Chip factories move 300 mm wafers in closed pods. A maker of wafer-handling tools needs a load port: the station on the tool's front wall that takes a pod from a hoist or an operator, brings it to the wall, opens its door, counts the 25 wafers and leaves the opening clear for the robot inside. Wafers must stay clean (Class 1). A hand that reaches down between pod and wall must stop the pod. At an emergency stop nothing may fall or run on. Pod, door and hoist interfaces follow SEMI E57, E62 and E84.

A small machine shop that serves the chip industry will build it. No part may need tooling above €3,000, and the shop's deburring barrel takes small pieces only.

| Item | Target or limit |
|---|---|
| Volume | 400 a year |
| Cost to build | €6,000 at most |
| Pod, full; its door | 10 kg; 1.5 kg |
| Stage height over the floor | 900 mm, adjustable ±10 |
| Tool's ledge, which carries the port | 50 mm over the floor |
| Tool's threads, M8 | 220 mm each side of centre; 70, 675 and 1,280 over the ledge |
| Pitch to the next port | 505 mm |
| Wafer centre before the tool's face | 241 mm at set-down, 171 docked |
| Room behind the tool's face | 100 mm deep, 414 wide |
| Reach into the aisle from that face | 550 mm at most |
| Pod's two latches | 90° turn, at least 1.7 N·m each |
| Protruding wafer to be found | from 8 mm |
| Opening, with count | 15 s at most |
| Mass | 75 kg at most |
| Supplies | 24 V, 6 A; air 5 to 6 bar; vacuum −60 to −80 kPa |

---

## What the pod and the tool ask for

The wafer centre moves from 241 to 171 mm before the tool's face, so the stage travels 70. The full pod weighs 98 N. With a clamp force of up to 166 N, the three locating pins carry about 265 N.

The tightest limit is the 100 mm behind the tool's face. Everything that unlatches and holds the pod's door must draw back into it, beside open wafers. Two load cases follow:

- **Jammed door:** a 25 mm cylinder at the full 5 bar pushes with 491 mm² × 0.5 = 245 N.
- **One stuck latch:** it takes the whole thrust of the key cylinder.

Heights below are over the ledge, so the stage lies at 850.

## Getting a door out of the way in 100 mm

The door, its works and its cover's screw heads are 56 thick. The shut door's face lies 5 before the tool's face. A straight withdrawal of 45 therefore reaches 56 + 45 − 5 = 96 behind it. Then the door sinks by 370. The mapper's fibres, about 185 over the door's centre, end at 1,016.5 − 370 + 185 = 831, under the window's lower edge at 860.

| Choice | Alternative | Why it loses |
|---|---|---|
| Straight withdrawal, then lift | Arm tilting about a pivot 400 below the door's centre | For 45 at the centre, the cover's top edge moves 63: 54 + 63 − 5 = 112, over 100 |
| Drives before the wall, with an arm through a slot | Withdrawal cylinder behind the door | Its body is 89 long, and 4 mm are left |
| Motor and ball screw for the lift | Air cylinder | The count needs the height of every wafer, not two end positions |
| Motor and screw for the dock | Air cylinder | Trapped air gives when someone leans on the pod; a Tr8 × 2 screw, lead angle 5°, holds without current |
| One cylinder for both keys | Two rotary actuators | Twice the drives and switches, and the keys are no longer tied together |
| Pocketed aluminium backplate | Plain steel plate, 12 thick | 0.463 m² × 12 mm × 7.85 = 44 kg; with some 37 kg for the rest it passes 75 |

## One plate carries everything

The backplate is 25 thick with a 12 web in its pockets. The lift's pocket alone saves 328 × 615 × 13 mm³, or 7 kg. The plate carries the lift rails, the gussets for the shelf, the port plate with its window, and the feet. Six upright slots and two M12 levelling bolts give ±10 of height. Two M8 threads in the top edge take eye bolts for hoisting.

## Keeping dirt away from the wafers

Of all that moves below the window, only a tongue 16 thick crosses the backplate, in a slot 20 wide. Lift and withdrawal drives stay outside. The door's flange stops 1 mm short of the port plate, and the tool's overpressure sweeps that gap outward. A rubber seal would touch at every cycle and shed particles. The price is a steady leak of clean air.

## Moving the door

The lift runs on two size 15 rails with a 16 × 10 ball screw. At 900 rpm it makes 150 mm/s. A third of the motor's 1.9 N·m gives 0.63 × 2π / 0.010 = 396 N before losses, and I rate it at 330. This screw can run back under load, so the motor has a brake.

The withdrawal cylinder works at 2.5 bar and shuts the door with 491 × 0.25 = 123 N. Shock absorbers form both end stops.

The door's arm is 35 thick. In a jam it sees 245 N × 0.366 m = 90 N·m, about 10 MPa in its two 22 × 35 walls. Stiffness governs: I estimate 0.55 mm of give at the door's top edge under closing thrust, still to be measured.

## Unlatching and holding the pod's door

A yoke slides 48 mm and swings two levers by 45° each way. At 4 bar the cylinder pulls with 165 N. At the ends of the turn each key gets 165 / 2 × 0.024 = 2.0 N·m. A single stuck key takes 196 N × 0.034 = 6.7 N·m at mid turn, so the keys are of aged 17-4PH steel.

Two hollow pins locate the pod's door, and cups round them hold it. At −60 kPa a 38 mm lip gives 1,134 mm² × 0.06 = 68 N.

## Counting wafers

Two fingers swing in from above the door. Their shafts then stand 93 mm behind the front edge of seated wafers. A beam at 101 cuts each wafer's edge, and one at 87 passes 6 before it. The fingers work over 254 mm of descent, enough for 24 gaps of 10 mm.

## Receiving the pod

Three hardened pins seat the pod, and shims under them level it. Seven sprung pins report it. A hook presses on a lip under it: 60 N at the rod × 45 / 18 mm is about 150 N. A light beam above the pod stops the dock when a hand reaches down.

## Making 400 a year without dear tooling

At this volume, €3,000 of tooling rules out dies for the large pieces. They are cut from plate and sheet.

| Pieces | Material | Process and what it asks |
|---|---|---|
| Backplate, shelf plate, lift slide | 6061-T6 precision plate | Milled; the faces stay as sold, so seats lie on them or in pockets |
| Port door, stage plate | 6061-T6 | Milled on a vacuum table; the door is hard anodised |
| Arm, tongue, mounts, blocks | 6061-T6 | Milled or sawn from bar, anodised |
| Covers, guard, floor plate, panel | 5052-H32 | Laser-cut and bent, with relieved corners; large covers are brushed, as they don't fit the barrel |
| Locating pins | 440C | Turned, hardened, ground |
| Keys | 17-4PH | Turned, heads milled |
| Levers, shafts, door pins, stop posts, foot brackets | 303 | Turned or milled, passivated |
| Hook, key yoke | 304 | Milled; the yoke's outline is laser-cut |
| Sensing pins, mapper yoke | Acetal | Turned; milled |
| Suction cups | FKM | Moulded in a simple two-part mould |
| Lamp lenses | PET | Laser-cut; bears alcohol |

Rails, screws, motors, cylinders, valves, sensors, drivers, bearings and the drag chain are bought.

## Building it from the plate outward

1. Fit port plate, feet, bars and lift rails to the backplate.
2. Add the carriage with tongue and withdrawal cylinder, then screw, motor, belt and chain.
3. Build the door with its arm on the bench, and set it on the tongue's dowels.
4. Add gussets, shelf, controls, dock drive and lamps.
5. Fit surround, rear shelf covers, stage, front and lower covers, rear guard and foam.
6. Level the pins with shims, then set the door to a fixture on them.

## Check against the brief

| Target | Verdict |
|---|---|
| €6,000 at 400 a year | Not costed; plate and sheet work, one key cylinder and bought drives serve it; parts and shop hours must be priced before release |
| Tooling €3,000 | Not costed; the moulds for the cups and for the cable clamps' rubber inserts are the ones to watch, and need quotes first |
| Height 900 ±10 | Met: ledge 50 + stage 850 = 900, and the slots allow 10 each way |
| Pitch 505 | Met: 473 over the screw heads |
| Tool's threads and ledge | Met: slots of 10 × 30 at those six places, levelling bolts on the ledge |
| Pod 10 kg, its door 1.5 kg | 265 N on the locating pins, 136 N of vacuum grip on the door; to be tested |
| Wafer centre 241 and 171 | Met: 166 before the plate's datum + 5 to the tool's face = 171 docked; + 70 of stroke = 241 |
| Room behind 100 × 414 | Met: 99 × 410. A guard 100 deep would leave nothing for bending error; at 99 it still clears the door's screw heads by 99 − 1.5 − 96 = 1.5 |
| Aisle 550 | Met: 497 |
| Latches 90°, 1.7 N·m | 90° met; 2.0 N·m before friction, to be tested. If friction takes more than 0.3, the keys' regulator must go above 4 bar, and the stuck key's 6.7 N·m be worked out anew |
| Protruding wafer 8 | Beam at 6 once aimed; to be tested |
| 15 s | 7.5 s of motion plus sensor waits; to be tested |
| Mass 75 kg | 58 estimated; to be weighed |
| 24 V, 6 A | 90 W running is 3.8 A; peaks to be tested |
| Air 5 to 6 bar, vacuum −60 to −80 kPa | Keys, clamp and door are sized at 4 bar or less, the cups at −60 kPa; to be tested |
| SEMI E57, E62, E84 | Locating pins, keys and a 25-way hoist socket are laid out for them; to be tested |
| Class 1, hand detection | To be tested |
| Emergency stop | Not met for the lift while its brake holds through the belt; dock screw and closed-centre valves hold the other axes, and the vacuum stays on to hold the pod's door; to be tested |

One weak spot I don't accept: the brake holds the lift through the belt, so the belt may be slackened only with the door on its lower stop, and a torn belt drops the door from any height. Before release the brake must sit on the ball screw itself; its room there and its price have to be worked out. The model still has the brake on the motor.

I accept these weak spots:

- If the dock motor fails under a latched pod, the front shelf cover must come off to reach the hand knob.
- The large covers cost hand brushing.

design.py (build123d, millimetres) builds the pieces and their assembly, and ends with product, the parts list, where each made piece names the folder of its shop programs. Its other words: bodies: what moves as one, the first standing still; joins: how the copies of a body hold; joints: a tree, each at 0 in the pose drawn; stops: copies that meet at the end of a range; loops: pins that close a linkage; couples: gears, screws, belts and cables; followers: pushed along until they touch; springs: their two ends; cables: drawn only; order: each copy with the way it comes from, and how far; show: about six seconds of the product at work; stands: false if it is held, hung or bolted down; mounted: what a wall, door or bench holds; along: threaded on before the wire is fixed; part_of: the larger machine; carries: the load of its use; yearly: how many are made in a year; spec: the ratings, loads, sizes and flows of such a product; drives: what moves each axis; tools: tool points with their payload; unit: two parts of one bought reducer or screw. Part 1 of 9:

FILE: design.py
"""Load port for 300 mm wafer pods. x to the right, y toward the tool, z from the levelling bolts' tips; the shut door's face is y = 0."""

import math
from collections import namedtuple
from itertools import accumulate, pairwise

from build123d import *


# ---- Load port and port door interface (SEMI E57, E62)
LOAD_HEIGHT, LEDGE = 900, 50  # over the fab floor: the stage, and the tool's ledge that the levelling bolts stand on
LOAD_Z = LOAD_HEIGHT - LEDGE
POD_Y = -166  # wafer axis, docked
KINEMATIC = [(-115, 80), (115, 80), (0, -120)]
KINEMATIC_D, KINEMATIC_H = 12, 13
KINEMATIC_R, GROOVE_APEX = 10, 14.5  # the flank of a pin's end: the pod's 90 degree groove lies on it with its apex at that height
KINEMATIC_WAIST = GROOVE_APEX - KINEMATIC_D / 2 - KINEMATIC_R * (math.sqrt(2) - 1)
SPIGOT_D, SPIGOT_L, SPIGOT_NECK, SPIGOT_RELIEF = 8, 5, 6.8, 1.2
PIN_SHIM, PIN_SHIM_SEAT = (8, 14, 1), 14.2  # DIN 988: a pack of 0.6 to 1.5 under each pin levels the pod
DOOR_Z = LOAD_Z + 166.5
DOOR_W, DOOR_H, DOOR_R, DOOR_CHAMFER = 365, 307, 20, 3
KEY_X, KEY_STEM, KEY_NECK, KEY_COLLAR = 129, 4.95, 4.5, 14.5
KEY_HEAD, KEY_CHAMFER, KEY_SUNK = (5, 13, 4), 0.5, 0.2
DOOR_PINS = [(-70, 105), (70, -105)]
DOOR_PIN_D, DOOR_PIN_PROUD = 9, 11
CUP_D, CUP_SEAT = 40, 5
CUP_LIP = 1  # its back, before the door: it meets the pod's door wherever that stands in its tolerance
CUP_BORE, CUP_HUB = 11.1, 11.5  # the cup is stretched over its pin
CUP_FLOOR, CUP_SQUEEZE = 1.8, 0.3
DOOR_PIN_REAR, DOOR_PIN_NECK, DOOR_PIN_FLANGE = -16, 8.6, 14.5
DOOR_PIN_FLATS, DOOR_PIN_FLATS_Z = 12, (-3, -0.2)  # a hexagon behind the door's face, for a socket spanner inside the cup
VACUUM_D, VACUUM_CROSS_D, VACUUM_Z = 2.5, 1.6, -1.7

# ---- Strokes
DOCK_STROKE = 70
RETRACT_STROKE, LIFT_STROKE = 45, 370
KEY_STROKE, SHORT_STROKE = 48, 20
LONG_STROKE, RESERVE = 50, 1  # keys and retract slide end on stops of their own, so their pistons stay this far from home
MAP_FROM, MAP_TO = 48, 302  # drop of the door while the fingers are in the pod

# ---- Sheet, bent with an inside radius of one thickness
SHEET, HEAVY_SHEET = 1.5, 3
EDGE_BREAK = 0.2  # brushed onto the cut edges of the covers, which are too large to tumble

# ---- Fits: reamed holes under their dowels, and shafts under their reamed holes
PRESS, SLIP = 0.02, 0.02
DOWEL_PLAY = 0.4  # the second dowel of a pair enters a slot, and has this much room each way along it

# ---- Frame
PORT_W, PORT_TOP, PORT_FOOT = 470, 1336, 14
PORT_CORNER_R = 1  # takes the edge off the backplate's corners
FACE_Y, PLATE_Y, SEAL_Y = -41, -20, 5
WEB_Y = -7  # floor of the backplate's pockets
BAY_W, BAY_Z = 328, (115, 730)  # pocket of the lift
MIDDLE_POCKETS = [(BAY_W, (755, 808)), (232, (1265, 1295))]
SIDE_POCKETS = [((194, 228), (120, 405)), ((194, 228), (435, 655)), ((146, 200), (1245, 1325))]
RECESS_W, RECESS_Z, RECESS_R = 411, (837, 1220), 5.5
WINDOW_GAP = 2.5
WINDOW_EYE_L, BEAM_WAY_X = 20, -60  # the window's light beam, and the hole of its lower lead
REBATE = 13
MOUNT_X, MOUNT_Z, MOUNT_HOLE = 220, (70, 675, 1280), 10  # M8 into the tool's frame
LEVELLING, WASHER_ROOM = 10, 17  # the holes are slots, so that the port can be set this far up or down
LEG_GAP = 2  # the surround draws off over the heads of the covers' screws, and bares the upper four bolts
SEAL_W, SEAL_T, SEAL_INSET, SEAL_EYE = 6, 3, 3, 18  # foam, with an eye round each bolt
SEAL_GROOVE, SEAL_ROOM = 2, 1  # the plate is bolted metal to metal, and squeezes the foam by a third
SEAL_X = (PORT_W - SEAL_W) / 2 - SEAL_INSET
BAR_T, BAR_Z, BAR_R = PLATE_Y - FACE_Y - SHEET, (750, 1312), 3.5
CLEAT_X, CLEAT_W, CLEAT_H, LEG_X, LEG_Z = 120, 36, 18, 211, 429
TRIM_Y = -33  # line of the surround's edge screws
EDGE_SCREW_Z, LINER_SCREW_Z = (811, 1057, 1302), 870
FACE_SCREW_X, FACE_SCREW_Z = 225, (762, 1258)
BAR_SCREW_Z = (35, 270, 480)  # from a bar's foot
PORT_SCREW_X, PORT_SCREW_Z = (-180, -60, 60, 180), (-130, 0, 130)  # about the recess's middle
SILL_H, SILL_T, SILL_SCREW_X = 16, 6, (-MOUNT_X, -75, 75, MOUNT_X)
FOOT_X, FOOT_W, FOOT_D, FOOT_Z = 173, 54, 38, (PORT_FOOT + SILL_H, 64)
FOOT_BOLT_Y, FOOT_BOLT_L = -33, 90  # they set the load height, and are turned with the lower cover slid off
HOIST_THREAD, HOIST_THREAD_L, HOIST_CHAMFER = 8, 13, 0.5  # for two eye bolts DIN 580, by which the port is hoisted onto the tool

# ---- Lamps
LAMPS, LAMP_Z, LAMP_PITCH, LENS_H, LENS_T = 8, 1280, 32.25, 23, 3
LAMP_WINDOW, LAMP_SCREW_XZ = (262, 53), (124.5, 21.5)
LIGHT_CELL = (25, 19)
LAMP_BOARD, LAMP_BOARD_Y = (256, 30), -25
LAMP_PLUGS = {name: (k * LAMP_PITCH, 0) for name, k in (("cable", -2.5), ("receiver", -1.5), ("window", 0.5), ("sender", 1.5))}
LAMP_WAY, LAMP_WAY_X, LAMP_WAY_Z = 7, -212, (780, 1263)  # the lamp cable lies in the backplate, and rises in the left bar
BOARD_T = 1.6

# ---- Obstacle beam, across the recess above the pod: a hand that reaches down into the closing gap stops the dock
OBSTACLE_Z, OBSTACLE_EYE, OBSTACLE_HOLE = 1198, (10.5, 24, 8), 4
OBSTACLE_WAY_X, OBSTACLE_WAY_Z = 213, 1257

# ---- Shelf and lower cover
BODY_W = 372
SHELF_FRONT, SHELF_CORNER, SHELF_Z, DECK_Z, SEAM_Y = -492, 21, 737, 815, -282
SHELF_T = 10
SHELF_TOP = SHELF_Z + SHELF_T
DECK_SLOT_W, DECK_SLOT_Y, DECK_NOTCH = 212, (-314, -118), (42, 8)  # the notch passes the clamp's pivot
POST_Y, POST = -222, (16, 40, 56)
PILLAR_D, PILLAR_H = 12, DECK_Z - SHEET - SHELF_TOP
PILLAR_X, PILLAR_Y, SEAM_PILLAR_Y = 118, (-170, -293, -474), -92  # the deck lies on them
SIDE_SCREW_Y, SIDE_SCREW_Z = (-297, POST_Y, -68), (SHELF_Z + SHELF_T / 2, 792)
DRAUGHT_W, DRAUGHT_Y = 140, ((-195, -120), (-80, -40))  # the fan draws air down through the shelf
SHELF_POCKETS, SHELF_SKIN = [((-165, -90), (-460, -340)), ((-10, 165), (-460, -350))], 4
GUSSET_X, GUSSET_T, GUSSET_L, GUSSET_TOE = 172, 10, 175, 25
GUSSET_SCREW_Z, SHELF_SCREW_Y = (-22, -90, -158), (-35, -95, -155)  # from a gusset's corner
RISER_X, RISER_Y = (128, 167), (-233, -198)  # where lines come up through the shelf
BUTTON_XY = (155, -450)
COVER_Z, COVER_FRONT, COVER_FRONT_W, COVER_CORNER_Y = 88, -282, 250, -207
ROCKER_Z = 200
ROCKER_BRACKET, ROCKER_GAP = (80, 36, 132), 1  # the rocker stays on the floor plate, in a window of the cover
TAB, TAB_X, TAB_Y, TAB_HOLE = (36, 18, 4), 68, -100, 11
STUD_NECK, STUD_L, STUD_HEAD, STUD_PLAY = 8, 6, (14, 6), 1  # the lower cover slides onto two studs, and comes off alone
GUARD_W, GUARD_D, GUARD_Z, GUARD_BAR = 406, 99, (190, 810), 12
GUARD_BAR_SCREW_Z, GUARD_SCREW_Z = (-250, 0, 250), (-290, -95, 95, 290)

# ---- Stage, about the wafer axis
STAGE_W, STAGE_Y, STAGE_CORNER, STAGE_T, STAGE_CHAMFER = 280, (-153, 120), 12, 10, 1.5
SKIRT_DROP = 20  # standoffs of skirt and board
SKIRT_STANDOFFS, BOARD_STANDOFFS = [(127, -124), (127, 90)], [(100, -118), (70, 6)]  # and their mirror images
SKIRT_WINDOW, STAGE_BOARD, BOARD_WAIST, BOARD_NOTCH = (232, (-135, 66)), (224, (-130, 58)), 172, (44, (18, 70))
SENSING = [(-69, -101), (-28, -111), (28, -111), (69, -101), (-101, 30), (101, 30)]
PRESENCE, POD_EYE, POD_EYE_SIZE = (-52, 43), (33, 35), (14, 10)
SENSING_D, SENSING_PROUD, PRESENCE_PROUD = 7, 10, 6
PRESSED_Z = 1  # a pin's top at its stop; the pod's pads lie 2 over the stage (SEMI E1.9)
PLUNGER_L, COLLAR_D, COLLAR_Z, SPRING_SEAT = 30, 8.2, -4, 5.2
TAIL_D, FLAG_L, FLAG_BORE = 3, 26, 2.94  # the tail is a steel pin, pressed in, which no light passes
SPRING_WIRE, SPRING_D, SPRING_COILS, SPRING_FREE, SPRING_L = 0.3, 5, 11, 17, 15  # 0.6 N each under the pod: an empty one stays seated
PIN_CUP_FLOOR = COLLAR_Z - SPRING_L
PIN_CUP_FLATS, PIN_CUP_THREAD, PIN_CUP_NECK, PIN_CUP_BORE, RELIEF_W = 14, 5.5, 10.6, 9, 1.5
ADAPTER_X, ADAPTER_Z, ADAPTER_POSTS, ADAPTER_DEEP = -102, 829, 33.3, 12  # D-subminiature 15
STAGE_PLUGS = {"cable": (72, -44), "unclamped": (-32.5, -11.5), "clamped": (-32.5, 8.5), "pod": (56, 35), "adapter": (-92, -105)}
HOOK_W, HOOK_Y, HOOK_Z = 20, (-144, -126), (857, 864)
HOOK_CROWN, HOOK_SOLE_R, HOOK_THROAT, HOOK_NECK = 3.5, 4, 3, 6  # the sole is crowned, so that no edge bears on the pod's lip

# ---- Dock drive and clamp
DOCK_RAIL_X, DOCK_RAIL_L, DOCK_SPAN = 95, 220, 100
SADDLE, SADDLE_Y, SADDLE_TAIL = (220, 140, 8), -180, 36
CHEEK_T, CHEEK_L, CHEEK_Y = 12, 90, -195
STAGE_DOWEL_D, STAGE_DOWEL_L = 4, 12  # one in a hole and one in a slot: the stage goes back where it was
DOCK_X, DOCK_Z, DOCK_MOTOR_Y, DOCK_LEAD, DOCK_SCREW_L = -50, 782, -375, 2, 150  # Tr8 x 2 locks itself, so the stage stays put without current
KNOB, KNOB_BORE, KNOB_HOLLOW, KNOB_SCREW_Z = (25, 17), (6, 14), (16, 3), 6.5  # on the motor's rear shaft: six turns draw a pod off the door pins
NUT_BLOCK, DOCK_NUT_FLANGE, DOCK_NUT_HOLES = (40, 12, 28), 3.5, 16
BRACKET_W, BRACKET_T, BRACKET_FOOT, DOCK_PILOT = 44, 6, (26, 8), 22.1
PIVOT_Y, PIVOT_Z, HOOK_T, CLEVIS_L = -120, 828, 8, 20.5
HOOK_TAIL_Y, HOOK_TAIL = -128, (16, 57)  # tail and posts pass the deck here; the pivot lies further back, to give the sole a long arm
HOOK_HUB, HOOK_HUB_L, CLAMP_POST_X, CLAMP_POST_T = 18, 15.6, 14, 10
CLEVIS, CLEVIS_BACK, CLEVIS_BUSH = (14, 16), 5, 8
STOP_D, STOP_CORE, STOP_BORE, STOP_H, STOP_HEAD, OVERRUN = 24, 18, 17.6, 40, (22, 5), 0.5
STOP_THREAD, STOP_THREAD_L, STOP_NECK = 12, 10, 10.6
HOLDER, HOLDER_EYES = (12, 30, 42), (17, 34)
DOCK_STOP_X, LIFT_STOP_X = 40, 25
SENSOR_PROUD, SENSOR_GAP, SENSOR_LAP = 15, 0.8, 4  # an end sensor: from its holder's middle, off the slide, and in from the slide's end

# ---- Lift
LIFT_RAIL_X, LIFT_RAIL_L, LIFT_RAIL_Z = 58, 540, 452
CARRIAGE_Z, LIFT_SPAN = 640, 80
SLIDE_W, SLIDE_T, SLIDE_Z = 154, 12, (510, 705)
SCREW_X, SCREW_AXIS, SCREW_Z, SCREW_L, LIFT_LEAD = -116, 25, 195, 500, 10
FIXED_Z, FIXED_INNER, SUPPORT_EARS = (-27, -2), 34, 35
JOURNAL_END, DRIVE_END, LOCK_NUT_H = -44, -66, 8
HOUSING_H, HOUSING_WING, WING_X = 40, 14, -46
NUT_BORE, NUT_FLANGE, NUT_HOLES = 28.1, 10, 38  # DIN 69051
PULLEY_TEETH, BELT_PITCH, BELT_L, BELT_W, PULLEY_Z = 30, 3, 225, 9, 130
PULLEY_HUB, PULLEY_SCREW_Z, PULLEY_BORES, SHAFT_FLAT = 22, 15, (10, 8), 0.5
MOTOR_Z, MOTOR_PLATE_T, BELT_SLACK = 159, 10, 7
CHAIN_X, CHAIN_Z, CHAIN_R, CHAIN_LINK, CHAIN_OUT, CHAIN_IN, CHAIN_HOLES = 139, 352, 60, 26, (41, 19), (30, 15), 21
CHAIN_LEGS, CHAIN_ARM = (7.5, 2), (16, 20)  # links in the moving and the fixed leg; the arm that carries the first
CHAIN_END_T, CHAIN_END_L, CHAIN_PIVOT, CHAIN_PLAY = 3, 30, 7, 0.5  # the bracket at the moving end
DATUM_W, DATUM_H = 8, 2  # the edge that lines up the first rail of a pair

# ---- Retract slide and door arm
TABLE, TABLE_Z, RIB_T, RIB_L = ((-76, 45), 150, 12), 574, 16, 115
RETRACT_RAIL_X, SHORT_RAIL_L, RETRACT_SPAN = 24, 145, 60
SHOE, SHOE_LUG_X, SHOE_LUG_Y = (78, 95, 8), -61, (-6, 6)
STOP_BLOCK, STOP_AXIS, STOP_PROUD, STOP_SCREW_L = (10, 30, 24), 15, 2, 20
DAMPER_D, DAMPER_L, DAMPER_NOSE, DAMPER_FLATS_L, DAMPER_ROD, DAMPER_STROKE = 8, 40, 6.8, 6, 3, 5  # shock absorbers M8 x 1, whose noses are the slide's stops
RETRACT_CYLINDER_X, RETRACT_DOG_T = 34, 10
TONGUE_T, TONGUE_H, SLOT_W, HOSE_WAY = 16, 80, 20, (10, 23.5)
HOSE_WAY_END = 21  # the groove stops behind the dog's screw holes
HOSE_Z, KEEPER_Z, KEEPER_Y = 65.8, 76.5, (-85, -60, -35)  # in the tongue: the lines, and the pins over them
ARM_W, ARM_T, ARM_TOP, ARM_CHANNEL = 80, 35, -116, (36, 29)
ARM_HEAD_T, ARM_HEAD_L = 25.5, 43.5  # thinner inside the door
ARM_COVER, ARM_COVER_Z, ARM_COVER_HOLES = (62, 208), 753, (50, 180)
DOOR_HOLES, DOOR_HOLES_Z = (58, 24), -137
# The door is set to a fixture on the kinematic pins. It floats in wide holes for height and roll, two jack screws push its dowels sideways,
# and a peeled shim under each of its screws sets tilt and yaw.
DOOR_FLOAT, FLOAT_HOLE, JACK_D, JACK_L, JACK_Y = 1, 7.5, 4, 8, 4.5
DOOR_SHIM, DOOR_WASHER = (5.3, 15, 0.5), (5.3, 15, 2)  # the washer to DIN 7349
DOWEL_D, DOWEL_L = 5, 16  # door and arm come off as one, and the dowels in the tongue bring them back to their place
ARM_SCREW_Z, ARM_DOWEL_Z, TABLE_DOWEL_X = (15, 28, 41), (6, 50), (-66, 0)

# ---- Inside the door, about the middle of its face
DOOR_T, DOOR_STEP, DOOR_LAP = 12, 6, 11.5
EYE_RELIEF = (24, 3)  # in the lap, behind each end of the window's light beam
DOOR_POCKETS, DOOR_SKIN = [((98, 160), (-130, -52)), ((-160, -110), (52, 110)), ((110, 160), (52, 110)), ((-155, -50), (-142, -112))], 4
DOOR_COVER, DOOR_ROOM, DOOR_STANDOFFS = (372, 316), 40, (336, 278)
DOOR_EYE_Z, AMPLIFIER_XZ, VACUUM_SWITCH_XZ, DOOR_CLIP_XZ = 35, (-25, 25), (89, 40), (52, -54)
YOKE_Z, YOKE_L, YOKE_H, YOKE_T, YOKE_SPAN = -30, 278, 31, 4, 55
LEVER_PIN, ROLLER_BORE, ROLLER_D, ROLLER_RACE = 5, 6, 12, (8, 8.4)  # bearing MR126
DOG_DOWEL_D, DOG_DOWEL_Z, DOG_SCREW_Z = 4, 11, 4.5
KEY_CYLINDER_Z, KEY_DOG_T, KEY_ELBOW_TURNS = -78, 12, (-9, -8)
JOURNAL, BEARING_OD, BEARING_B, BEARING_SPAN, RING_D = 8, 16, 5, 17, 10.5  # bearing F688
KEY_PILOT, KEY_PILOT_L = 22, 2
BEARING_FLANGE, BEARING_SEAT = (18, 1.1), BEARING_OD - 0.01  # N7
LEVER_T, LEVER_HUB, LEVER_FLOAT, HUB_SEAT, KEY_LEVER_TURN = 6, 16, 0.2, JOURNAL - SLIP, 135
MAP_X, MAP_Y, MAP_Z, MAP_YOKE_T, MAP_CYLINDER_Z = 112, 32, 122, 5, 95
MAP_YOKE_W, MAP_GUIDE, MAP_GUIDE_X, MAP_DOG_T = 16, (14, 20, 22), 45, 10
CROSS_PIN_L = 14
FINGER_Z, FINGER_L, BEAMS = 169, 106, (87, 101)  # protrusion beam and mapping beam
FIBRE_HEAD, FIBRE_TIP, FIBRE_PITCH = (20, 1.5, 2), 1, 1.6  # side-view heads, which lie side by side along a finger

# ---- Controls
PANEL_W, PANEL_Y, FLANGE = 236, -205, 25
CONTROLLER, CONTROLLER_HOLES, CONTROLLER_Z, CONTROLLER_LIFT = (180, 120), (84, 54), 640, 10
DRIVER_X, DRIVER_Z = 48, 495
VALVES_XZ, REGULATOR_X, DUMP_X = (55, 362), -76, -30
DIN_XZ, DIN_L = (25, 260), 110
# Terminals beside the relay: a plug-in bridge joins each three like ones, and the rail the two for earth
TERMINALS = ("lift 0 V", "dock 0 V", "controller 0 V", "controller 24 V", "spare 24 V", "fused 24 V", "frame earth", "inlet earth")
BRIDGED = (TERMINALS.index("dock 0 V"), TERMINALS.index("spare 24 V"))
PANEL_WINDOW = (190, (35, 120))
SOCKETS = [(52, -175), (-88, -175), (-56, -175)]  # power, host, stop loop
HANDOVER_XY, HANDOVER_POSTS, HANDOVER_BODY = (-72, -150), 47, (39, 10.5, 10)  # D-subminiature 25, to the hoist's transceiver (SEMI E84)
BULKHEADS = [(-150, -205), (84, -175)]  # air, vacuum
VALVE_X = {"keys": -26, "mapper": -13, "vacuum": 0, "retract": 13, "clamp": 26}
AIR_BAR, REDUCED_BAR = 5, {"keys": 4, "retract": 2.5, "clamp": 3}  # these three valves stand on regulator plates
DUCT, DUCT_X, DUCT_Z, DUCT_WALL = (24, 264, 40), 106, 563, 1.5
PLUG_X, PLUG_PITCH = 80, 11  # a row of plugs along each side of the controller
LOW_PLUG_DROP, LOW_PLUGS = 50, {"lift": -48, "air": -32, "supply": -19, "relay": 13, "valves": 28, "dock": 48}  # and one along its foot
FAN_XY, EARTH_X, FLOOR_SCREW_Z = (0, -150), 80, 106

# ---- Holders of cables and tubes
LANE = 4.2  # from line to line in a bundle
COLUMNS = {"keys": -2.5, "mapper": -1.5, "vacuum": -0.5, "cable": 0.65, "retract": 1.8, "reeds": 2.65}  # of the chain's bundle, in lanes from its middle
COLUMN_LINES = {"keys": (4, 4), "mapper": (4, 4), "vacuum": (2.5, 4), "cable": (6,), "retract": (4, 4), "reeds": (2.5, 2.5)}  # their diameters, row by row
# A clamp squeezes a rubber insert by a tenth. Each line has a hole of its own there, under its size, and the lanes are spread to leave webs.
INSERT, INSERT_R, INSERT_GRIP, SPREAD = (33, 12, 12), 2.5, 0.3, 1.2
LINE_CLAMP, LINE_CLAMP_HOLES, LINE_WAY = (48, 16, 15), 40, (30, 0.9 * INSERT[2])
HANGER_Y, HANGER_Z, HANGER_W = -116, (502, 680), 20
ANCHOR_Z, RELIEF_Z = 440, 624  # clamps at the drag chain's fixed and moving ends
RELIEF_X, RELIEF_PLATE_W = 136, 54  # the plate passes the hanger's lines
LOOP_X, LOOP_Y = (161.5, 77), (-280, -368)  # the stage's lines roll in a loop
CLIP_POST = 20
LAMP_CLIP_X, LAMP_CLIP_Y, MOTOR_CLIP_XY, BEAM_CLIP_XY = -152, (-160, -90), (-136, -300), (-132, -125)
GUSSET_CLIP_Y, PANEL_CLIP_X, PANEL_CLIP_Z = -95, 112, (330, 160)
STAGE_LUG_YZ, DOOR_LUG_XZ = (-5, 26), (8, -3)  # on the right cheek, and inside the door

# ---- Catalogue sizes
Guide = namedtuple("Guide", "width height pitch hole head sink top gap block_w block_l steel_l along across thread deep")
GUIDE_15 = Guide(15, 15, 60, 4.5, 7.5, 5.3, 28, 4.3, 34, 61.4, 39.4, 26, 26, 4, 5)
GUIDE_12 = Guide(12, 8, 25, 3.5, 6, 4.5, 13, 3, 27, 34.7, 21.7, 15, 20, 3, 3.5)
Air = namedtuple("Air", "piston stroke side length holes thread rod nose rod_thread deep mount_t")  # ISO 21287
LONG_AIR = Air(25, LONG_STROKE, 39.5, 39 + LONG_STROKE, 26, 5, 10, 6, 6, 12, 12)
SHORT_AIR = Air(16, SHORT_STROKE, 29, 35 + SHORT_STROKE, 18, 4, 8, 4.5, 4, 10, 10)
Clip = namedtuple("Clip", "d width band reach end")  # nylon P-clips for M4
LEAD_CLIP, CABLE_CLIP, LAMP_CLIP, BUNDLE_CLIP, DOOR_CLIP = (Clip(d, 10, 1.2, d / 2 + 8, d / 2 + 13) for d in (3, 4, 6, 10, 12))
Stepper = namedtuple("Stepper", "side length holes hole deep pilot relief")  # holes are tapped, or go through a flange with relieved corners
NEMA_17, NEMA_23 = Stepper(42.3, 40, 31, 3, 4.5, 22, 0), Stepper(56.4, 135, 47.14, 5.1, 5, 38.1, 4.8)
MOTOR_SOCKET, SHAFT_IN = (5, 7), 19.8  # the socket, proud and from the motor's end; the shaft as far as it is drawn
Device = namedtuple("Device", "wide high deep")  # for a rail EN 60715
TERMINAL, FUSE, RELAY, END_CLAMP = Device(5.2, 48, 47), Device(8, 58, 52), Device(22.5, 68, 64), Device(6, 44, 32)
WIRE_H, RELAY_WIRES = 22, (-6, 0, 6)  # where wires enter them
RAIL_PLAY, BRIDGE_PIN, BRIDGE_PIN_L = 0.1, 2.5, 18
MANIFOLD, SILENCER_THREAD, SILENCER_STUD = (76, 64, 22), 7, 5
REGULATOR, REGULATOR_AXIS, DUMP_VALVE, REGULATOR_PLATE = (40, 34, 36), 18, (24, 44, 36), 14
DRIVER, DRIVER_BLOCK = (76, 100, 34), ((26, 36), 84, (34, 44))
AMPLIFIER, VACUUM_SWITCH_W, VACUUM_SWITCH_H = (66, 30, 22), 30, 41
EAR_T = 3  # the flanges that these units are screwed down by
FAN, FAN_T, FAN_HOLES = 60, 25, 50
LUG_T, LUG_L, LUG_D = 0.8, 14, 4  # ring terminal M4
BARREL_L, SENSOR_NOSE = 30, 4  # sensors M8; an inductive one reaches 0.4 of its range on aluminium, and is set to half of that
PANEL_THREAD_D, PANEL_THREAD_L, PANEL_HOLE = 16, 14, 16.2  # sockets, bulkheads and the push button
PORT_IN, PORT_DEEP = 6, 4.5  # air ports M5: from a cylinder's ends, and their depth
NIPPLE_L, ELBOW_AXIS, ELBOW_REACH, UNION_L = 4, 9, 16, 20  # push-in fittings M5
TWO_NEEDLES = (0, 10)  # the retract cylinder's air is metered in as well as out, so that the door starts gently from empty chambers too
PITCH = {2: 0.4, 3: 0.5, 4: 0.7, 5: 0.8, 6: 1, 8: 1.25, 12: 1.75}
CLEARANCE = {2: 2.4, 3: 3.4, 4: 4.5, 5: 5.5, 6: 6.6}
COUNTERBORE = {3: 6.5, 4: 8, 5: 10, 6: 11}
CLINCH = {3: (4.2, 6.3, 1.5), 4: (5.4, 7.9, 2)}  # self-clinching nuts: shank, body, height
CAP, BUTTON, FLAT, PAN = "Cap screw", "Button screw", "Countersunk screw", "Pan screw"
NORM = {CAP: "ISO4762", BUTTON: "ISO7380", FLAT: "ISO10642", PAN: "ISO7045"}
HEAD = {  # across, high, key
    CAP: {3: (5.5, 3, 2.5), 4: (7, 4, 3), 5: (8.5, 5, 4), 6: (10, 6, 5)},
    BUTTON: {3: (5.7, 1.65, 2), 4: (7.6, 2.2, 2.5)},
    FLAT: {3: (6.72, 1.86, 2), 4: (8.96, 2.48, 2.5), 5: (11.2, 3.1, 3)},
    PAN: {2: (4, 1.6, 1.5)},
}
BUTTON_HEAD, BUTTON_CAP, BUTTON_TRAVEL, BUTTON_NUT, BUTTON_PANEL = (18, 2), 12, 2.5, (18, 3), 2
BUTTON_THREAD_L, BUTTON_DEEP, BUTTON_TAB, BUTTON_TAB_PITCH = 15, 26, (0.5, 2.8, 7), 4
ROCKER_RIM, ROCKER_CUT, ROCKER_DEEP, ROCKER_TILT = (31, 25, 2.2), (28.5, 22), 17, 8
ROCKER_TAB, ROCKER_TABS = (0.8, 6.3, 9), {"24 V in": (0, -5.5), "0 V in": (0, 5.5), "24 V out": (10, -5.5), "0 V out": (10, 5.5)}
SUPPORT_W, SUPPORT_H, SUPPORT_TOP, SUPPORT_HOLES = 60, 43, 35, 46  # ball screw supports BK12 and BF12
FREE_L, FREE_BEARING, CIRCLIP_GROOVE = 20, (10, 26, 8), (9.6, 1.1)  # the groove to DIN 471

X, Y, Z = Vector(1, 0, 0), Vector(0, 1, 0), Vector(0, 0, 1)
SIDES = (-1, 1)
CUT = Mode.SUBTRACT
HALF_TURN = Rot(0, 0, 180)


def facing(point, out, along=None):
    """A place whose z points along out, and whose x along along."""
    return Location(Plane(point, x_dir=along or (Y if abs(out.X) > 0.5 else X), z_dir=out))


def grid(u, v):
    return [(a * u / 2, b * v / 2) for a in SIDES for b in SIDES]


def circle(d, angles):
    return [(d / 2 * math.cos(math.radians(a)), d / 2 * math.sin(math.radians(a))) for a in angles]


class Screws:
    """Equal screws, at seats on each of the places `on`. Heads stand toward out, sunk by sink; grip is what they pass before their thread."""

    placed = {}

    def __init__(self, kind, d, length, grip, out, seats, on=Location(), sink=0):
        self.kind, self.d, self.length, self.grip, self.sink = kind, d, length, grip, sink
        self.places = [at * facing(seat, out) for at in (on if isinstance(on, list) else [on]) for seat in seats]
        same = Screws.placed.setdefault((kind, d, length), [])
        self.names = [f"{kind} M{d}x{length}-{len(same) + k + 1}" for k in range(len(self.places))]
        same += self.places


def rail_holes(guide, length):
    count = int((length - 12) // guide.pitch) + 1
    return [(k - (count - 1) / 2) * guide.pitch for k in range(count)]


def rail_screws(guide, length, screw, on):
    seat = guide.height - guide.sink
    return Screws(CAP, guide.thread, screw, seat, Z, [(x, 0, seat) for x in rail_holes(guide, length)], on)


def block_screws(guide, screw, grip, on, sink=0):
    return Screws(CAP, guide.thread, screw, grip, Z, [(x, y, guide.top + grip) for x, y in grid(guide.along, guide.across)], on, sink)


def cylinder_screws(air, screw, grip, on):
    return Screws(CAP, air.thread, screw, grip, -Z, [(x, y, -grip) for x, y in grid(air.holes, air.holes)], on, air.mount_t - grip)


def axis_height(air):
    return math.ceil(air.side / 2)


def mount_screws(air, on):
    """A mount lies behind its cylinder, and stands on what is at the cylinder's -x."""
    seats = [(24 - axis_height(air), s * (axis_height(air) + 5), -air.mount_t / 2) for s in SIDES]
    return Screws(CAP, 4, 30, 24, X, seats, on, air.side)


def rod_tip(air, at):
    return at * Pos(0, 0, air.length + air.nose)


def air_ports(air, at, along):
    return [at * facing((0, -air.side / 2, z), -Y, along) for z in (PORT_IN, air.length - PORT_IN)]


def stop_places(middle, way, out, free):
    """Two stop blocks whose screws face each other, free apart."""
    return [facing(Vector(middle) + way * s * (free / 2 + STOP_PROUD + STOP_BLOCK[0] / 2), out, way * s) for s in SIDES]


def stop_block_screws(on):
    return Screws(CAP, 4, 30, STOP_BLOCK[2], Z, [(0, s * 9, STOP_BLOCK[2]) for s in SIDES], on)


def clip_screws(clip, on):
    legs = 2 * clip.band + 0.2
    return Screws(BUTTON, 4, 8, legs, Z, [(clip.reach, 0, legs)], on)


def behind(*patterns):
    """Where those screws come out of the heavy sheet that holds their nuts."""
    return [at * Pos(0, 0, -pattern.grip) * FAR_FACE for pattern in patterns for at in pattern.places]


# ---- Places and fastenings: frame
BACKPLATE_AT = SURROUND_AT = Location()
PORT_PLATE_AT = DOOR_AT = Pos(0, 0, DOOR_Z)
WINDOW_EYE_AT = [DOOR_AT * Rot(0, a, 0) * Pos(0, SEAL_Y, DOOR_H / 2 + WINDOW_GAP) for a in (0, 180)]
OBSTACLE_AT = [facing((s * OBSTACLE_WAY_X, WEB_Y, OBSTACLE_Z), -Y, X * -s) for s in SIDES]
BAR_AT = {s: Pos(s * MOUNT_X, PLATE_Y, BAR_Z[0]) for s in SIDES}
CLEAT_AT = [Pos(s * x, PLATE_Y, z) * Rot(0, a, 0)
            for x, z, a in ((CLEAT_X, PORT_TOP - SHEET, 0), (CLEAT_X, RECESS_Z[1] + SHEET, 180), (LEG_X, COVER_Z + SHEET, 180), (LEG_X, LEG_Z, 0))
            for s in SIDES]
LINER_AT = [Pos(s * (RECESS_W + SHEET) / 2, 0, RECESS_Z[0]) for s in SIDES]
SILL_AT = Pos(0, PLATE_Y, PORT_FOOT)
FOOT_AT = [Pos(s * FOOT_X, PLATE_Y, FOOT_Z[0]) for s in SIDES]
HOIST_AT = [Pos(s * MOUNT_X, (PLATE_Y + SEAL_Y) / 2, PORT_TOP) for s in SIDES]
MOUNT_SLOTS = [[(s * MOUNT_X, z + way * LEVELLING) for way in SIDES] for s in SIDES for z in MOUNT_Z]
SIDE_SEAL_AT = [facing((s * SEAL_X, SEAL_Y - SEAL_GROOVE, MOUNT_Z[1]), Y, Z * s) for s in SIDES]
END_SEAL_AT = [facing((0, SEAL_Y - SEAL_GROOVE, z - s * (SEAL_INSET + SEAL_W / 2)), Y) for s, z in zip(SIDES, (PORT_FOOT, PORT_TOP))]
LAMP_AT = Pos(0, PLATE_Y, LAMP_Z)
LAMP_BOARD_AT = facing((0, LAMP_BOARD_Y, LAMP_Z), -Y)
LENS_AT = [facing(((k - (LAMPS - 1) / 2) * LAMP_PITCH, FACE_Y + SHEET + LENS_T - 1, LAMP_Z), -Y) for k in range(LAMPS)]
GUARD_AT = Pos(0, SEAL_Y, sum(GUARD_Z) / 2)
GUARD_BAR_AT = [GUARD_AT * Rot(0, a, 0) * Pos(GUARD_W / 2 - SHEET - GUARD_BAR / 2, 0, 0) for a in (180, 0)]

PORT_PLATE_SCREWS = Screws(FLAT, 3, 12, SEAL_Y, Y, [(s * (RECESS_W + REBATE) / 2, SEAL_Y, sum(RECESS_Z) / 2 + z) for s in SIDES for z in PORT_SCREW_Z]
                           + [(x, SEAL_Y, z + s * REBATE / 2) for x in PORT_SCREW_X for s, z in zip(SIDES, RECESS_Z)])
OBSTACLE_SCREWS = Screws(CAP, 3, 12, 6, Z, [(0, s * 8, 6) for s in SIDES], OBSTACLE_AT, OBSTACLE_EYE[2] - 6)
WINDOW_EYE_SCREWS = Screws(PAN, 2, 6, 3, Y, [(s * 8, 3, 15) for s in SIDES], WINDOW_EYE_AT)
BAR_SCREWS = Screws(CAP, 4, 20, 12, -Y, [(0, -12, z) for z in BAR_SCREW_Z], list(BAR_AT.values()), BAR_T)
CLEAT_SCREWS = Screws(CAP, 4, 20, 12, -Y, [(s * 11, -12, -CLEAT_H / 2) for s in SIDES], CLEAT_AT, BAR_T)
SILL_SCREWS = Screws(FLAT, 4, 12, SILL_T, -Y, [(x, -SILL_T, SILL_H / 2) for x in SILL_SCREW_X], SILL_AT)
FOOT_SCREWS = Screws(CAP, 6, 30, 18, Y, [(s * 17, 18, 26) for s in SIDES], FOOT_AT, 7)
EDGE_SCREWS = [Screws(BUTTON, 3, 8, SHEET, X * s, [(s * PORT_W / 2, TRIM_Y, z) for z in EDGE_SCREW_Z]) for s in SIDES]
LINER_SCREWS = [Screws(BUTTON, 3, 8, SHEET, X * -s, [(s * RECESS_W / 2, TRIM_Y, z) for z in (LINER_SCREW_Z, EDGE_SCREW_Z[1])]) for s in SIDES]
END_SCREWS = Screws(BUTTON, 3, 8, SHEET, Z, [(0, TRIM_Y - PLATE_Y, SHEET)], CLEAT_AT[:-2])  # the last two cleats only back the surround's legs
FACE_SCREWS = Screws(BUTTON, 3, 8, SHEET, -Y, [(s * FACE_SCREW_X, FACE_Y, z) for s in SIDES for z in FACE_SCREW_Z])
SURROUND_SCREWS = [*EDGE_SCREWS, END_SCREWS, FACE_SCREWS]
LAMP_SCREWS = Screws(BUTTON, 3, 25, BAR_T, -Y, [(k * LAMP_SCREW_XZ[0], -BAR_T, s * LAMP_SCREW_XZ[1]) for k in (-1, 0, 1) for s in SIDES], LAMP_AT)
LAMP_BOARD_SCREWS = Screws(BUTTON, 3, 8, BOARD_T, -Z, [(k * LAMP_PITCH, 0, 0) for k in (-3, 0, 3)], LAMP_BOARD_AT)
GUARD_BAR_SCREWS = Screws(CAP, 4, 20, GUARD_BAR, Y, [(0, GUARD_BAR, z) for z in GUARD_BAR_SCREW_Z], GUARD_BAR_AT)
GUARD_SCREWS = Screws(BUTTON, 4, 8, SHEET, X, [(GUARD_BAR / 2 + SHEET, 7, z) for z in GUARD_SCREW_Z], GUARD_BAR_AT)

# ---- Places and fastenings: shelf and covers
SHELF_AT, DECK_AT, COVER_AT = Pos(0, 0, SHELF_Z), Pos(0, 0, DECK_Z), Pos(0, 0, COVER_Z)
GUSSET_AT = [Pos(s * GUSSET_X, PLATE_Y, SHELF_Z) for s in SIDES]
SHELF_DOWEL = (0, PLATE_Y, SHELF_Z + SHELF_T / 2)
POST_AT = [Pos(0, POST_Y, SHELF_TOP) * Rot(0, 0, a) * Pos(BODY_W / 2 - SHEET - POST[0] / 2, 0, 0) for a in (180, 0)]
PILLAR_AT = [Pos(s * PILLAR_X, y, SHELF_TOP) for y in PILLAR_Y for s in SIDES] + [Pos(0, SEAM_PILLAR_Y, SHELF_TOP)]
SHELF_TAB_AT = [Pos(s * TAB_X, SHELF_FRONT + SHEET, SHELF_TOP) for s in SIDES]
BUTTON_AT = Pos(*BUTTON_XY, DECK_Z)
FLOOR_FRONT = COVER_FRONT + SHEET + 0.5
ROCKER_BRACKET_AT = Pos(0, FLOOR_FRONT, COVER_Z + HEAVY_SHEET)
ROCKER_AT = facing((0, FLOOR_FRONT, ROCKER_Z), -Y, Z)
ROCKER_PIVOT = Pos(0, 0, ROCKER_RIM[2] / 2) * Rot(0, -ROCKER_TILT, 0)  # off
FORK_AT = [Pos(s * TAB_X, COVER_FRONT + SHEET, SHELF_Z - STUD_PLAY - TAB[2]) for s in SIDES]
STUD_AT = [Pos(s * TAB_X, COVER_FRONT + SHEET + TAB_HOLE, SHELF_Z) for s in SIDES]
FLOOR_TAB_AT = [Pos(s * x, y, COVER_Z + HEAVY_SHEET) * Rot(0, 0, s * a)
                for x, y, a in ((TAB_X, COVER_FRONT + SHEET, 0), (BODY_W / 2 - SHEET, TAB_Y, 90)) for s in SIDES]

GUSSET_SCREWS = Screws(CAP, 6, 30, 18, Y, [(0, 18, z) for z in GUSSET_SCREW_Z], GUSSET_AT, 7)
SHELF_SCREWS = Screws(CAP, 6, 20, SHELF_T, Z, [(0, y, SHELF_T) for y in SHELF_SCREW_Y], GUSSET_AT)
POST_SCREWS = Screws(FLAT, 4, 20, SHELF_T, -Z, [(0, s * 13, -SHELF_T) for s in SIDES], POST_AT)
PILLAR_SCREWS = Screws(FLAT, 4, 20, SHELF_T, -Z, [(0, 0, -SHELF_T)], PILLAR_AT)
SHELF_TAB_SCREWS = Screws(FLAT, 4, 16, SHELF_T, -Z, [(0, TAB_HOLE, -SHELF_T)], SHELF_TAB_AT)
SIDE_SCREWS = [Screws(BUTTON, 3, 8, SHEET, X * s, [(s * BODY_W / 2, y, z) for z, row in zip(SIDE_SCREW_Z, (SIDE_SCREW_Y, [POST_Y])) for y in row])
               for s in SIDES]
STUD_SCREWS = Screws(CAP, 4, 16, SHELF_T, Z, [(0, 0, SHELF_T)], STUD_AT)
FLOOR_TAB_SCREWS = Screws(BUTTON, 4, 8, HEAVY_SHEET, -Z, [(0, TAB_HOLE, -HEAVY_SHEET)], FLOOR_TAB_AT)

# ---- Places and fastenings: dock and stage
SADDLE_TOP = SHELF_TOP + GUIDE_12.top + SADDLE[2]
SADDLE_ENDS = (SADDLE_Y - SADDLE[1] / 2 - DOCK_STROKE, SADDLE_Y + SADDLE[1] / 2)
CHEEK_H = LOAD_Z - STAGE_T - SADDLE_TOP
DOCK_RAIL_AT = [facing((s * DOCK_RAIL_X, SADDLE_Y - DOCK_STROKE / 2, SHELF_TOP), Z, Y) for s in SIDES]
DOCK_BLOCK_AT = [at * Pos((DOCK_STROKE + s * DOCK_SPAN) / 2, 0, 0) for s in (1, -1) for at in DOCK_RAIL_AT]
RAIL_DOWEL_AT = [DOCK_RAIL_AT[0] * Pos(s * 3.5 * GUIDE_12.pitch, GUIDE_12.width / 2 + 2, -SHELF_T) for s in SIDES]
SADDLE_AT = Pos(0, SADDLE_Y, SADDLE_TOP)
CHEEK_AT = [Pos(s * DOCK_RAIL_X, CHEEK_Y, SADDLE_TOP) for s in SIDES]
STAGE_DOWEL_AT = [at * Pos(0, 0, CHEEK_H - STAGE_DOWEL_L / 2) for at in CHEEK_AT]
DOCK_MOTOR_AT = facing((DOCK_X, DOCK_MOTOR_Y, DOCK_Z), Y, -X)
KNOB_AT = DOCK_MOTOR_AT * facing((0, 0, -NEMA_17.length - 1), -Z)
DOCK_NUT_AT = facing((DOCK_X, SADDLE_Y - SADDLE[1] / 2, DOCK_Z), Y, -X)
DOCK_STOP_AT = [Pos(DOCK_STOP_X, y + s * (STOP_D / 2 + OVERRUN), SHELF_TOP) for s, y in zip(SIDES, SADDLE_ENDS)]
DOCK_HOLDER_AT = [Pos(SADDLE[0] / 2 + SENSOR_GAP + SENSOR_PROUD, y - s * SENSOR_LAP, SHELF_TOP) for s, y in zip(SIDES, SADDLE_ENDS)]
STAGE_AT = Pos(0, POD_Y, LOAD_Z)
SKIRT_AT = STAGE_AT * Pos(0, 0, -STAGE_T - SKIRT_DROP - SHEET)
STAGE_BOARD_AT = STAGE_AT * Pos(0, 0, -STAGE_T - SKIRT_DROP - BOARD_T)
SKIRT_STANDOFF_AT = [STAGE_AT * facing((s * x, y, -STAGE_T), -Z) for s in SIDES for x, y in SKIRT_STANDOFFS]
BOARD_STANDOFF_AT = [STAGE_AT * facing((s * x, y, -STAGE_T), -Z) for s in SIDES for x, y in BOARD_STANDOFFS]
KINEMATIC_AT = [STAGE_AT * Pos(x, y, 0) for x, y in KINEMATIC]
SENSING_AT = [STAGE_AT * Pos(x, y, 0) for x, y in (*SENSING, PRESENCE)]
PIN_PROUD = [SENSING_PROUD] * len(SENSING) + [PRESENCE_PROUD]
FLAG_AT = [at * Pos(0, 0, proud - PLUNGER_L) for at, proud in zip(SENSING_AT, PIN_PROUD)]
POD_EYE_AT = STAGE_AT * Pos(*POD_EYE, -STAGE_T)
ADAPTER_AT = facing((ADAPTER_X, POD_Y + STAGE_Y[0] + SHEET, ADAPTER_Z), -Y)
CLEVIS_Z = SADDLE_TOP + axis_height(SHORT_AIR)
CLAMP_AIR_AT = facing((0, HOOK_TAIL_Y - CLEVIS_L - SHORT_STROKE - SHORT_AIR.nose - SHORT_AIR.length, CLEVIS_Z), Y, Z)
CLAMP_BODY_AT = CLAMP_AIR_AT * HALF_TURN
CLAMP_ROD_AT = CLAMP_AIR_AT * Pos(0, 0, SHORT_STROKE)
CLEVIS_AT = rod_tip(SHORT_AIR, CLAMP_ROD_AT)
HOOK_AT = Pos(0, PIVOT_Y, PIVOT_Z)
CLAMP_POST_AT = [Pos(s * CLAMP_POST_X, HOOK_TAIL_Y, SADDLE_TOP) for s in SIDES]
STAGE_LUG_AT = CHEEK_AT[1] * facing((-CHEEK_T / 2, *STAGE_LUG_YZ), -X, -Y)

DOCK_RAIL_SCREWS = rail_screws(GUIDE_12, DOCK_RAIL_L, 8, DOCK_RAIL_AT)
SADDLE_SCREWS = block_screws(GUIDE_12, 8, 5, DOCK_BLOCK_AT, 3)
CHEEK_SCREWS = Screws(FLAT, 5, 16, SADDLE[2], -Z, [(0, y, -SADDLE[2]) for y in (-12, 34)], CHEEK_AT)
STAGE_SCREWS = Screws(CAP, 5, 16, 5, Z, [(0, s * 34, CHEEK_H + 5) for s in SIDES], CHEEK_AT, STAGE_T - 5)
NUT_BLOCK_SCREWS = Screws(FLAT, 4, 16, SADDLE[2], -Y, [(s * 14, SADDLE_TOP - SADDLE[2] - DOCK_Z, NUT_BLOCK[1] / 2) for s in SIDES], DOCK_NUT_AT)
DOCK_NUT_SCREWS = Screws(CAP, 3, 10, DOCK_NUT_FLANGE, -Z, [(x, y, -DOCK_NUT_FLANGE) for x, y in circle(DOCK_NUT_HOLES, (45, 135, 225, 315))], DOCK_NUT_AT)
DOCK_MOTOR_SCREWS = Screws(CAP, 3, 10, BRACKET_T, Z, [(x, y, BRACKET_T) for x, y in grid(NEMA_17.holes, NEMA_17.holes)], DOCK_MOTOR_AT)
DOCK_BRACKET_SCREWS = Screws(CAP, 4, 16, BRACKET_FOOT[1], Y, [(s * 8, SHELF_TOP + BRACKET_FOOT[1] - DOCK_Z, 18) for s in SIDES], DOCK_MOTOR_AT)
KINEMATIC_SCREWS = Screws(CAP, 4, 12, STAGE_T - SPIGOT_L, -Z, [(0, 0, -STAGE_T)], KINEMATIC_AT)
POD_EYE_SCREWS = Screws(BUTTON, 3, 8, EAR_T, -Z, [(0, s * 11, -EAR_T) for s in SIDES], POD_EYE_AT)
SKIRT_SCREWS = Screws(BUTTON, 3, 6, SHEET, Z, [(0, 0, SKIRT_DROP + SHEET)], SKIRT_STANDOFF_AT)
STAGE_BOARD_SCREWS = Screws(BUTTON, 3, 6, BOARD_T, Z, [(0, 0, SKIRT_DROP + BOARD_T)], BOARD_STANDOFF_AT)
ADAPTER_SCREWS = Screws(CAP, 3, 6, SHEET, Z, [(s * ADAPTER_POSTS / 2, 0, SHEET) for s in SIDES], ADAPTER_AT)  # jack posts
CLAMP_AIR_SCREWS = cylinder_screws(SHORT_AIR, 12, 5, CLAMP_AIR_AT)
CLAMP_MOUNT_SCREWS = mount_screws(SHORT_AIR, CLAMP_AIR_AT)
CLEVIS_SCREW = Screws(CAP, 4, 12, CLEVIS_BACK, Z, [(0, 0, CLEVIS_BACK)], CLEVIS_AT)
CLAMP_POST_SCREWS = Screws(FLAT, 4, 16, SADDLE[2], -Z, [(0, s * 11, -SADDLE[2]) for s in SIDES], CLAMP_POST_AT)
STAGE_LUG_SCREW = Screws(BUTTON, 4, 8, LUG_T, Z, [(0, 0, LUG_T)], STAGE_LUG_AT)

# ---- Places and fastenings: lift
SLIDE_Y = WEB_Y - GUIDE_15.top - SLIDE_T  # the slide's front
SLIDE_ENDS = (SLIDE_Z[0] - LIFT_STROKE, SLIDE_Z[1])
SCREW_Y = WEB_Y - SCREW_AXIS
PULLEY_R = PULLEY_TEETH * BELT_PITCH / math.pi / 2 - 0.38
BELT_CENTRES = (BELT_L - PULLEY_TEETH * BELT_PITCH) / 2
LIFT_RAIL_AT = [facing((s * LIFT_RAIL_X, WEB_Y, LIFT_RAIL_Z), -Y, Z) for s in SIDES]
# The blocks stand back to back, so that each grease nipple looks out from under the slide
LIFT_BLOCK_AT = [at * Pos(CARRIAGE_Z - LIFT_RAIL_Z, 0, 0) * Rot(0, 0, a) * Pos(-LIFT_SPAN / 2, 0, 0) for a in (180, 0) for at in LIFT_RAIL_AT]
SLIDE_AT = Pos(0, SLIDE_Y, CARRIAGE_Z)
SCREW_AT = Pos(SCREW_X, SCREW_Y, SCREW_Z)

FREE_SUPPORT_AT = SCREW_AT * Pos(0, 0, SCREW_L + 4) * HALF_TURN
BALL_NUT_AT = Pos(SCREW_X, SCREW_Y, CARRIAGE_Z - HOUSING_H / 2)
LIFT_MOTOR_AT = facing((SCREW_X, SCREW_Y - BELT_CENTRES, MOTOR_Z), -Z)
MOTOR_PLATE_AT = Pos(SCREW_X, SCREW_Y, MOTOR_Z)
MOTOR_WASHER_AT = [LIFT_MOTOR_AT * Pos(x, y, MOTOR_PLATE_T) for x, y in grid(NEMA_23.holes, NEMA_23.holes)]
PULLEY_AT = [Pos(SCREW_X, y, PULLEY_Z) for y in (SCREW_Y, SCREW_Y - BELT_CENTRES)]
LIFT_STOP_AT = [facing((LIFT_STOP_X, WEB_Y, z + s * (STOP_D / 2 + OVERRUN)), -Y) for s, z in zip(SIDES, SLIDE_ENDS)]
LIFT_HOLDER_AT = [facing((SLIDE_W / 2 + SENSOR_GAP + SENSOR_PROUD, WEB_Y, z - s * SENSOR_LAP), -Y) for s, z in zip(SIDES, SLIDE_ENDS)]
SENSOR_AT = [at * facing((-SENSOR_PROUD, 0, eye), X) for places, eye in zip((DOCK_HOLDER_AT, LIFT_HOLDER_AT), HOLDER_EYES) for at in places]
CHAIN_AT = Pos(CHAIN_X, WEB_Y, CHAIN_Z)

LIFT_RAIL_SCREWS = rail_screws(GUIDE_15, LIFT_RAIL_L, 16, LIFT_RAIL_AT)
SLIDE_SCREWS = block_screws(GUIDE_15, 12, 7.5, LIFT_BLOCK_AT, 4.5)
FIXED_SUPPORT_SCREWS = Screws(CAP, 6, 45, SUPPORT_EARS, -Y,
                              [(x, SCREW_AXIS - SUPPORT_EARS, z + sum(FIXED_Z) / 2) for x, z in grid(SUPPORT_HOLES, 13)], SCREW_AT)
FREE_SUPPORT_SCREWS = Screws(CAP, 6, 45, SUPPORT_EARS, Y, [(s * SUPPORT_HOLES / 2, SUPPORT_EARS - SCREW_AXIS, 0) for s in SIDES], FREE_SUPPORT_AT)
BALL_NUT_SCREWS = Screws(CAP, 5, 20, NUT_FLANGE, -Z, [(x, y, -NUT_FLANGE) for x, y in circle(NUT_HOLES, (0, 45, 135, 180, 225, 315))], BALL_NUT_AT)
HOUSING_SCREWS = Screws(CAP, 5, 16, 8, -Y, [(WING_X + x, -8, z) for x, z in grid(26, 22)], SLIDE_AT, HOUSING_WING - 8)
MOTOR_PLATE_SCREWS = Screws(CAP, 5, 16, 6, Y, [(s * 27, SCREW_AXIS + 6, -MOTOR_PLATE_T / 2) for s in SIDES], MOTOR_PLATE_AT, 6)
LIFT_MOTOR_SCREWS = Screws(CAP, 5, 25, MOTOR_PLATE_T + NEMA_23.deep, -Z, [(0, 0, -MOTOR_PLATE_T - NEMA_23.deep)], MOTOR_WASHER_AT)
DOCK_HOLDER_SCREWS, LIFT_HOLDER_SCREWS = (Screws(CAP, 4, 30, 24, Z, [(0, s * 9.5, 24) for s in SIDES], at, HOLDER[2])
                                          for at in (DOCK_HOLDER_AT, LIFT_HOLDER_AT))
CHAIN_SCREWS = Screws(BUTTON, 4, 8, 2, -Y, [(s * CHAIN_HOLES / 2, -2, (CHAIN_LEGS[1] - 0.5) * CHAIN_LINK) for s in SIDES], CHAIN_AT)

# ---- Places and fastenings: retract slide and arm
SHOE_TOP = TABLE_Z + GUIDE_12.top + SHOE[2]
RETRACT_RAIL_Y = SLIDE_Y - TABLE[1] + SHORT_RAIL_L / 2
TABLE_AT = Pos(0, SLIDE_Y, TABLE_Z)
RIB_AT = TABLE_AT * Pos(0, 0, -TABLE[2])
CHAIN_ARM_AT = Pos(0, WEB_Y - 2 * CHAIN_R - CHAIN_OUT[1] - CHAIN_PLAY - CHAIN_END_T, TABLE_Z - TABLE[2])
CHAIN_END_AT = Pos(CHAIN_X, CHAIN_ARM_AT.position.Y, CHAIN_Z + CHAIN_LEGS[0] * CHAIN_LINK)
RETRACT_RAIL_AT = [facing((s * RETRACT_RAIL_X, RETRACT_RAIL_Y, TABLE_Z), Z, Y) for s in SIDES]
RETRACT_BLOCK_AT = [at * Pos((s * RETRACT_SPAN - RETRACT_STROKE) / 2, 0, 0) for s in (1, -1) for at in RETRACT_RAIL_AT]
SHOE_AT = Pos(0, RETRACT_RAIL_Y - RETRACT_STROKE / 2, SHOE_TOP)
RETRACT_AIR_AT = facing((RETRACT_CYLINDER_X, SLIDE_Y, CARRIAGE_Z), -Y, Z)
RETRACT_ROD_AT = RETRACT_AIR_AT * Pos(0, 0, RESERVE + RETRACT_STROKE)
TONGUE_END = rod_tip(LONG_AIR, RETRACT_ROD_AT).position.Y
RETRACT_DOG_AT = Pos(0, TONGUE_END, CARRIAGE_Z)
RETRACT_STOP_AT = stop_places((SHOE_LUG_X, RETRACT_RAIL_Y + sum(SHOE_LUG_Y) / 2, TABLE_Z), Y, Z, SHOE_LUG_Y[1] - SHOE_LUG_Y[0] + RETRACT_STROKE)
DAMPER_AXIS = GUIDE_12.top + SHOE[2] / 2
# Their flats and lock nuts take a spanner from the left, behind the control panel
DAMPER_AT = [at * facing((-STOP_BLOCK[0] / 2 - STOP_PROUD, 0, DAMPER_AXIS), -X) for at in RETRACT_STOP_AT]
DAMPER_NUT_AT = [at * facing((STOP_BLOCK[0] / 2, 0, DAMPER_AXIS), X) for at in RETRACT_STOP_AT]
DAMPER_PRESSED = (DAMPER_STROKE, 0)  # with the door shut
ARM_Y = DOOR_T + DOOR_SHIM[2]
TONGUE_AT = ARM_AT = Pos(0, ARM_Y, SHOE_TOP)
KEEPER_AT = [TONGUE_AT * facing((-TONGUE_T / 2, y, KEEPER_Z), X) for y in KEEPER_Y]
ARM_COVER_AT = Pos(0, ARM_Y + ARM_T, ARM_COVER_Z)
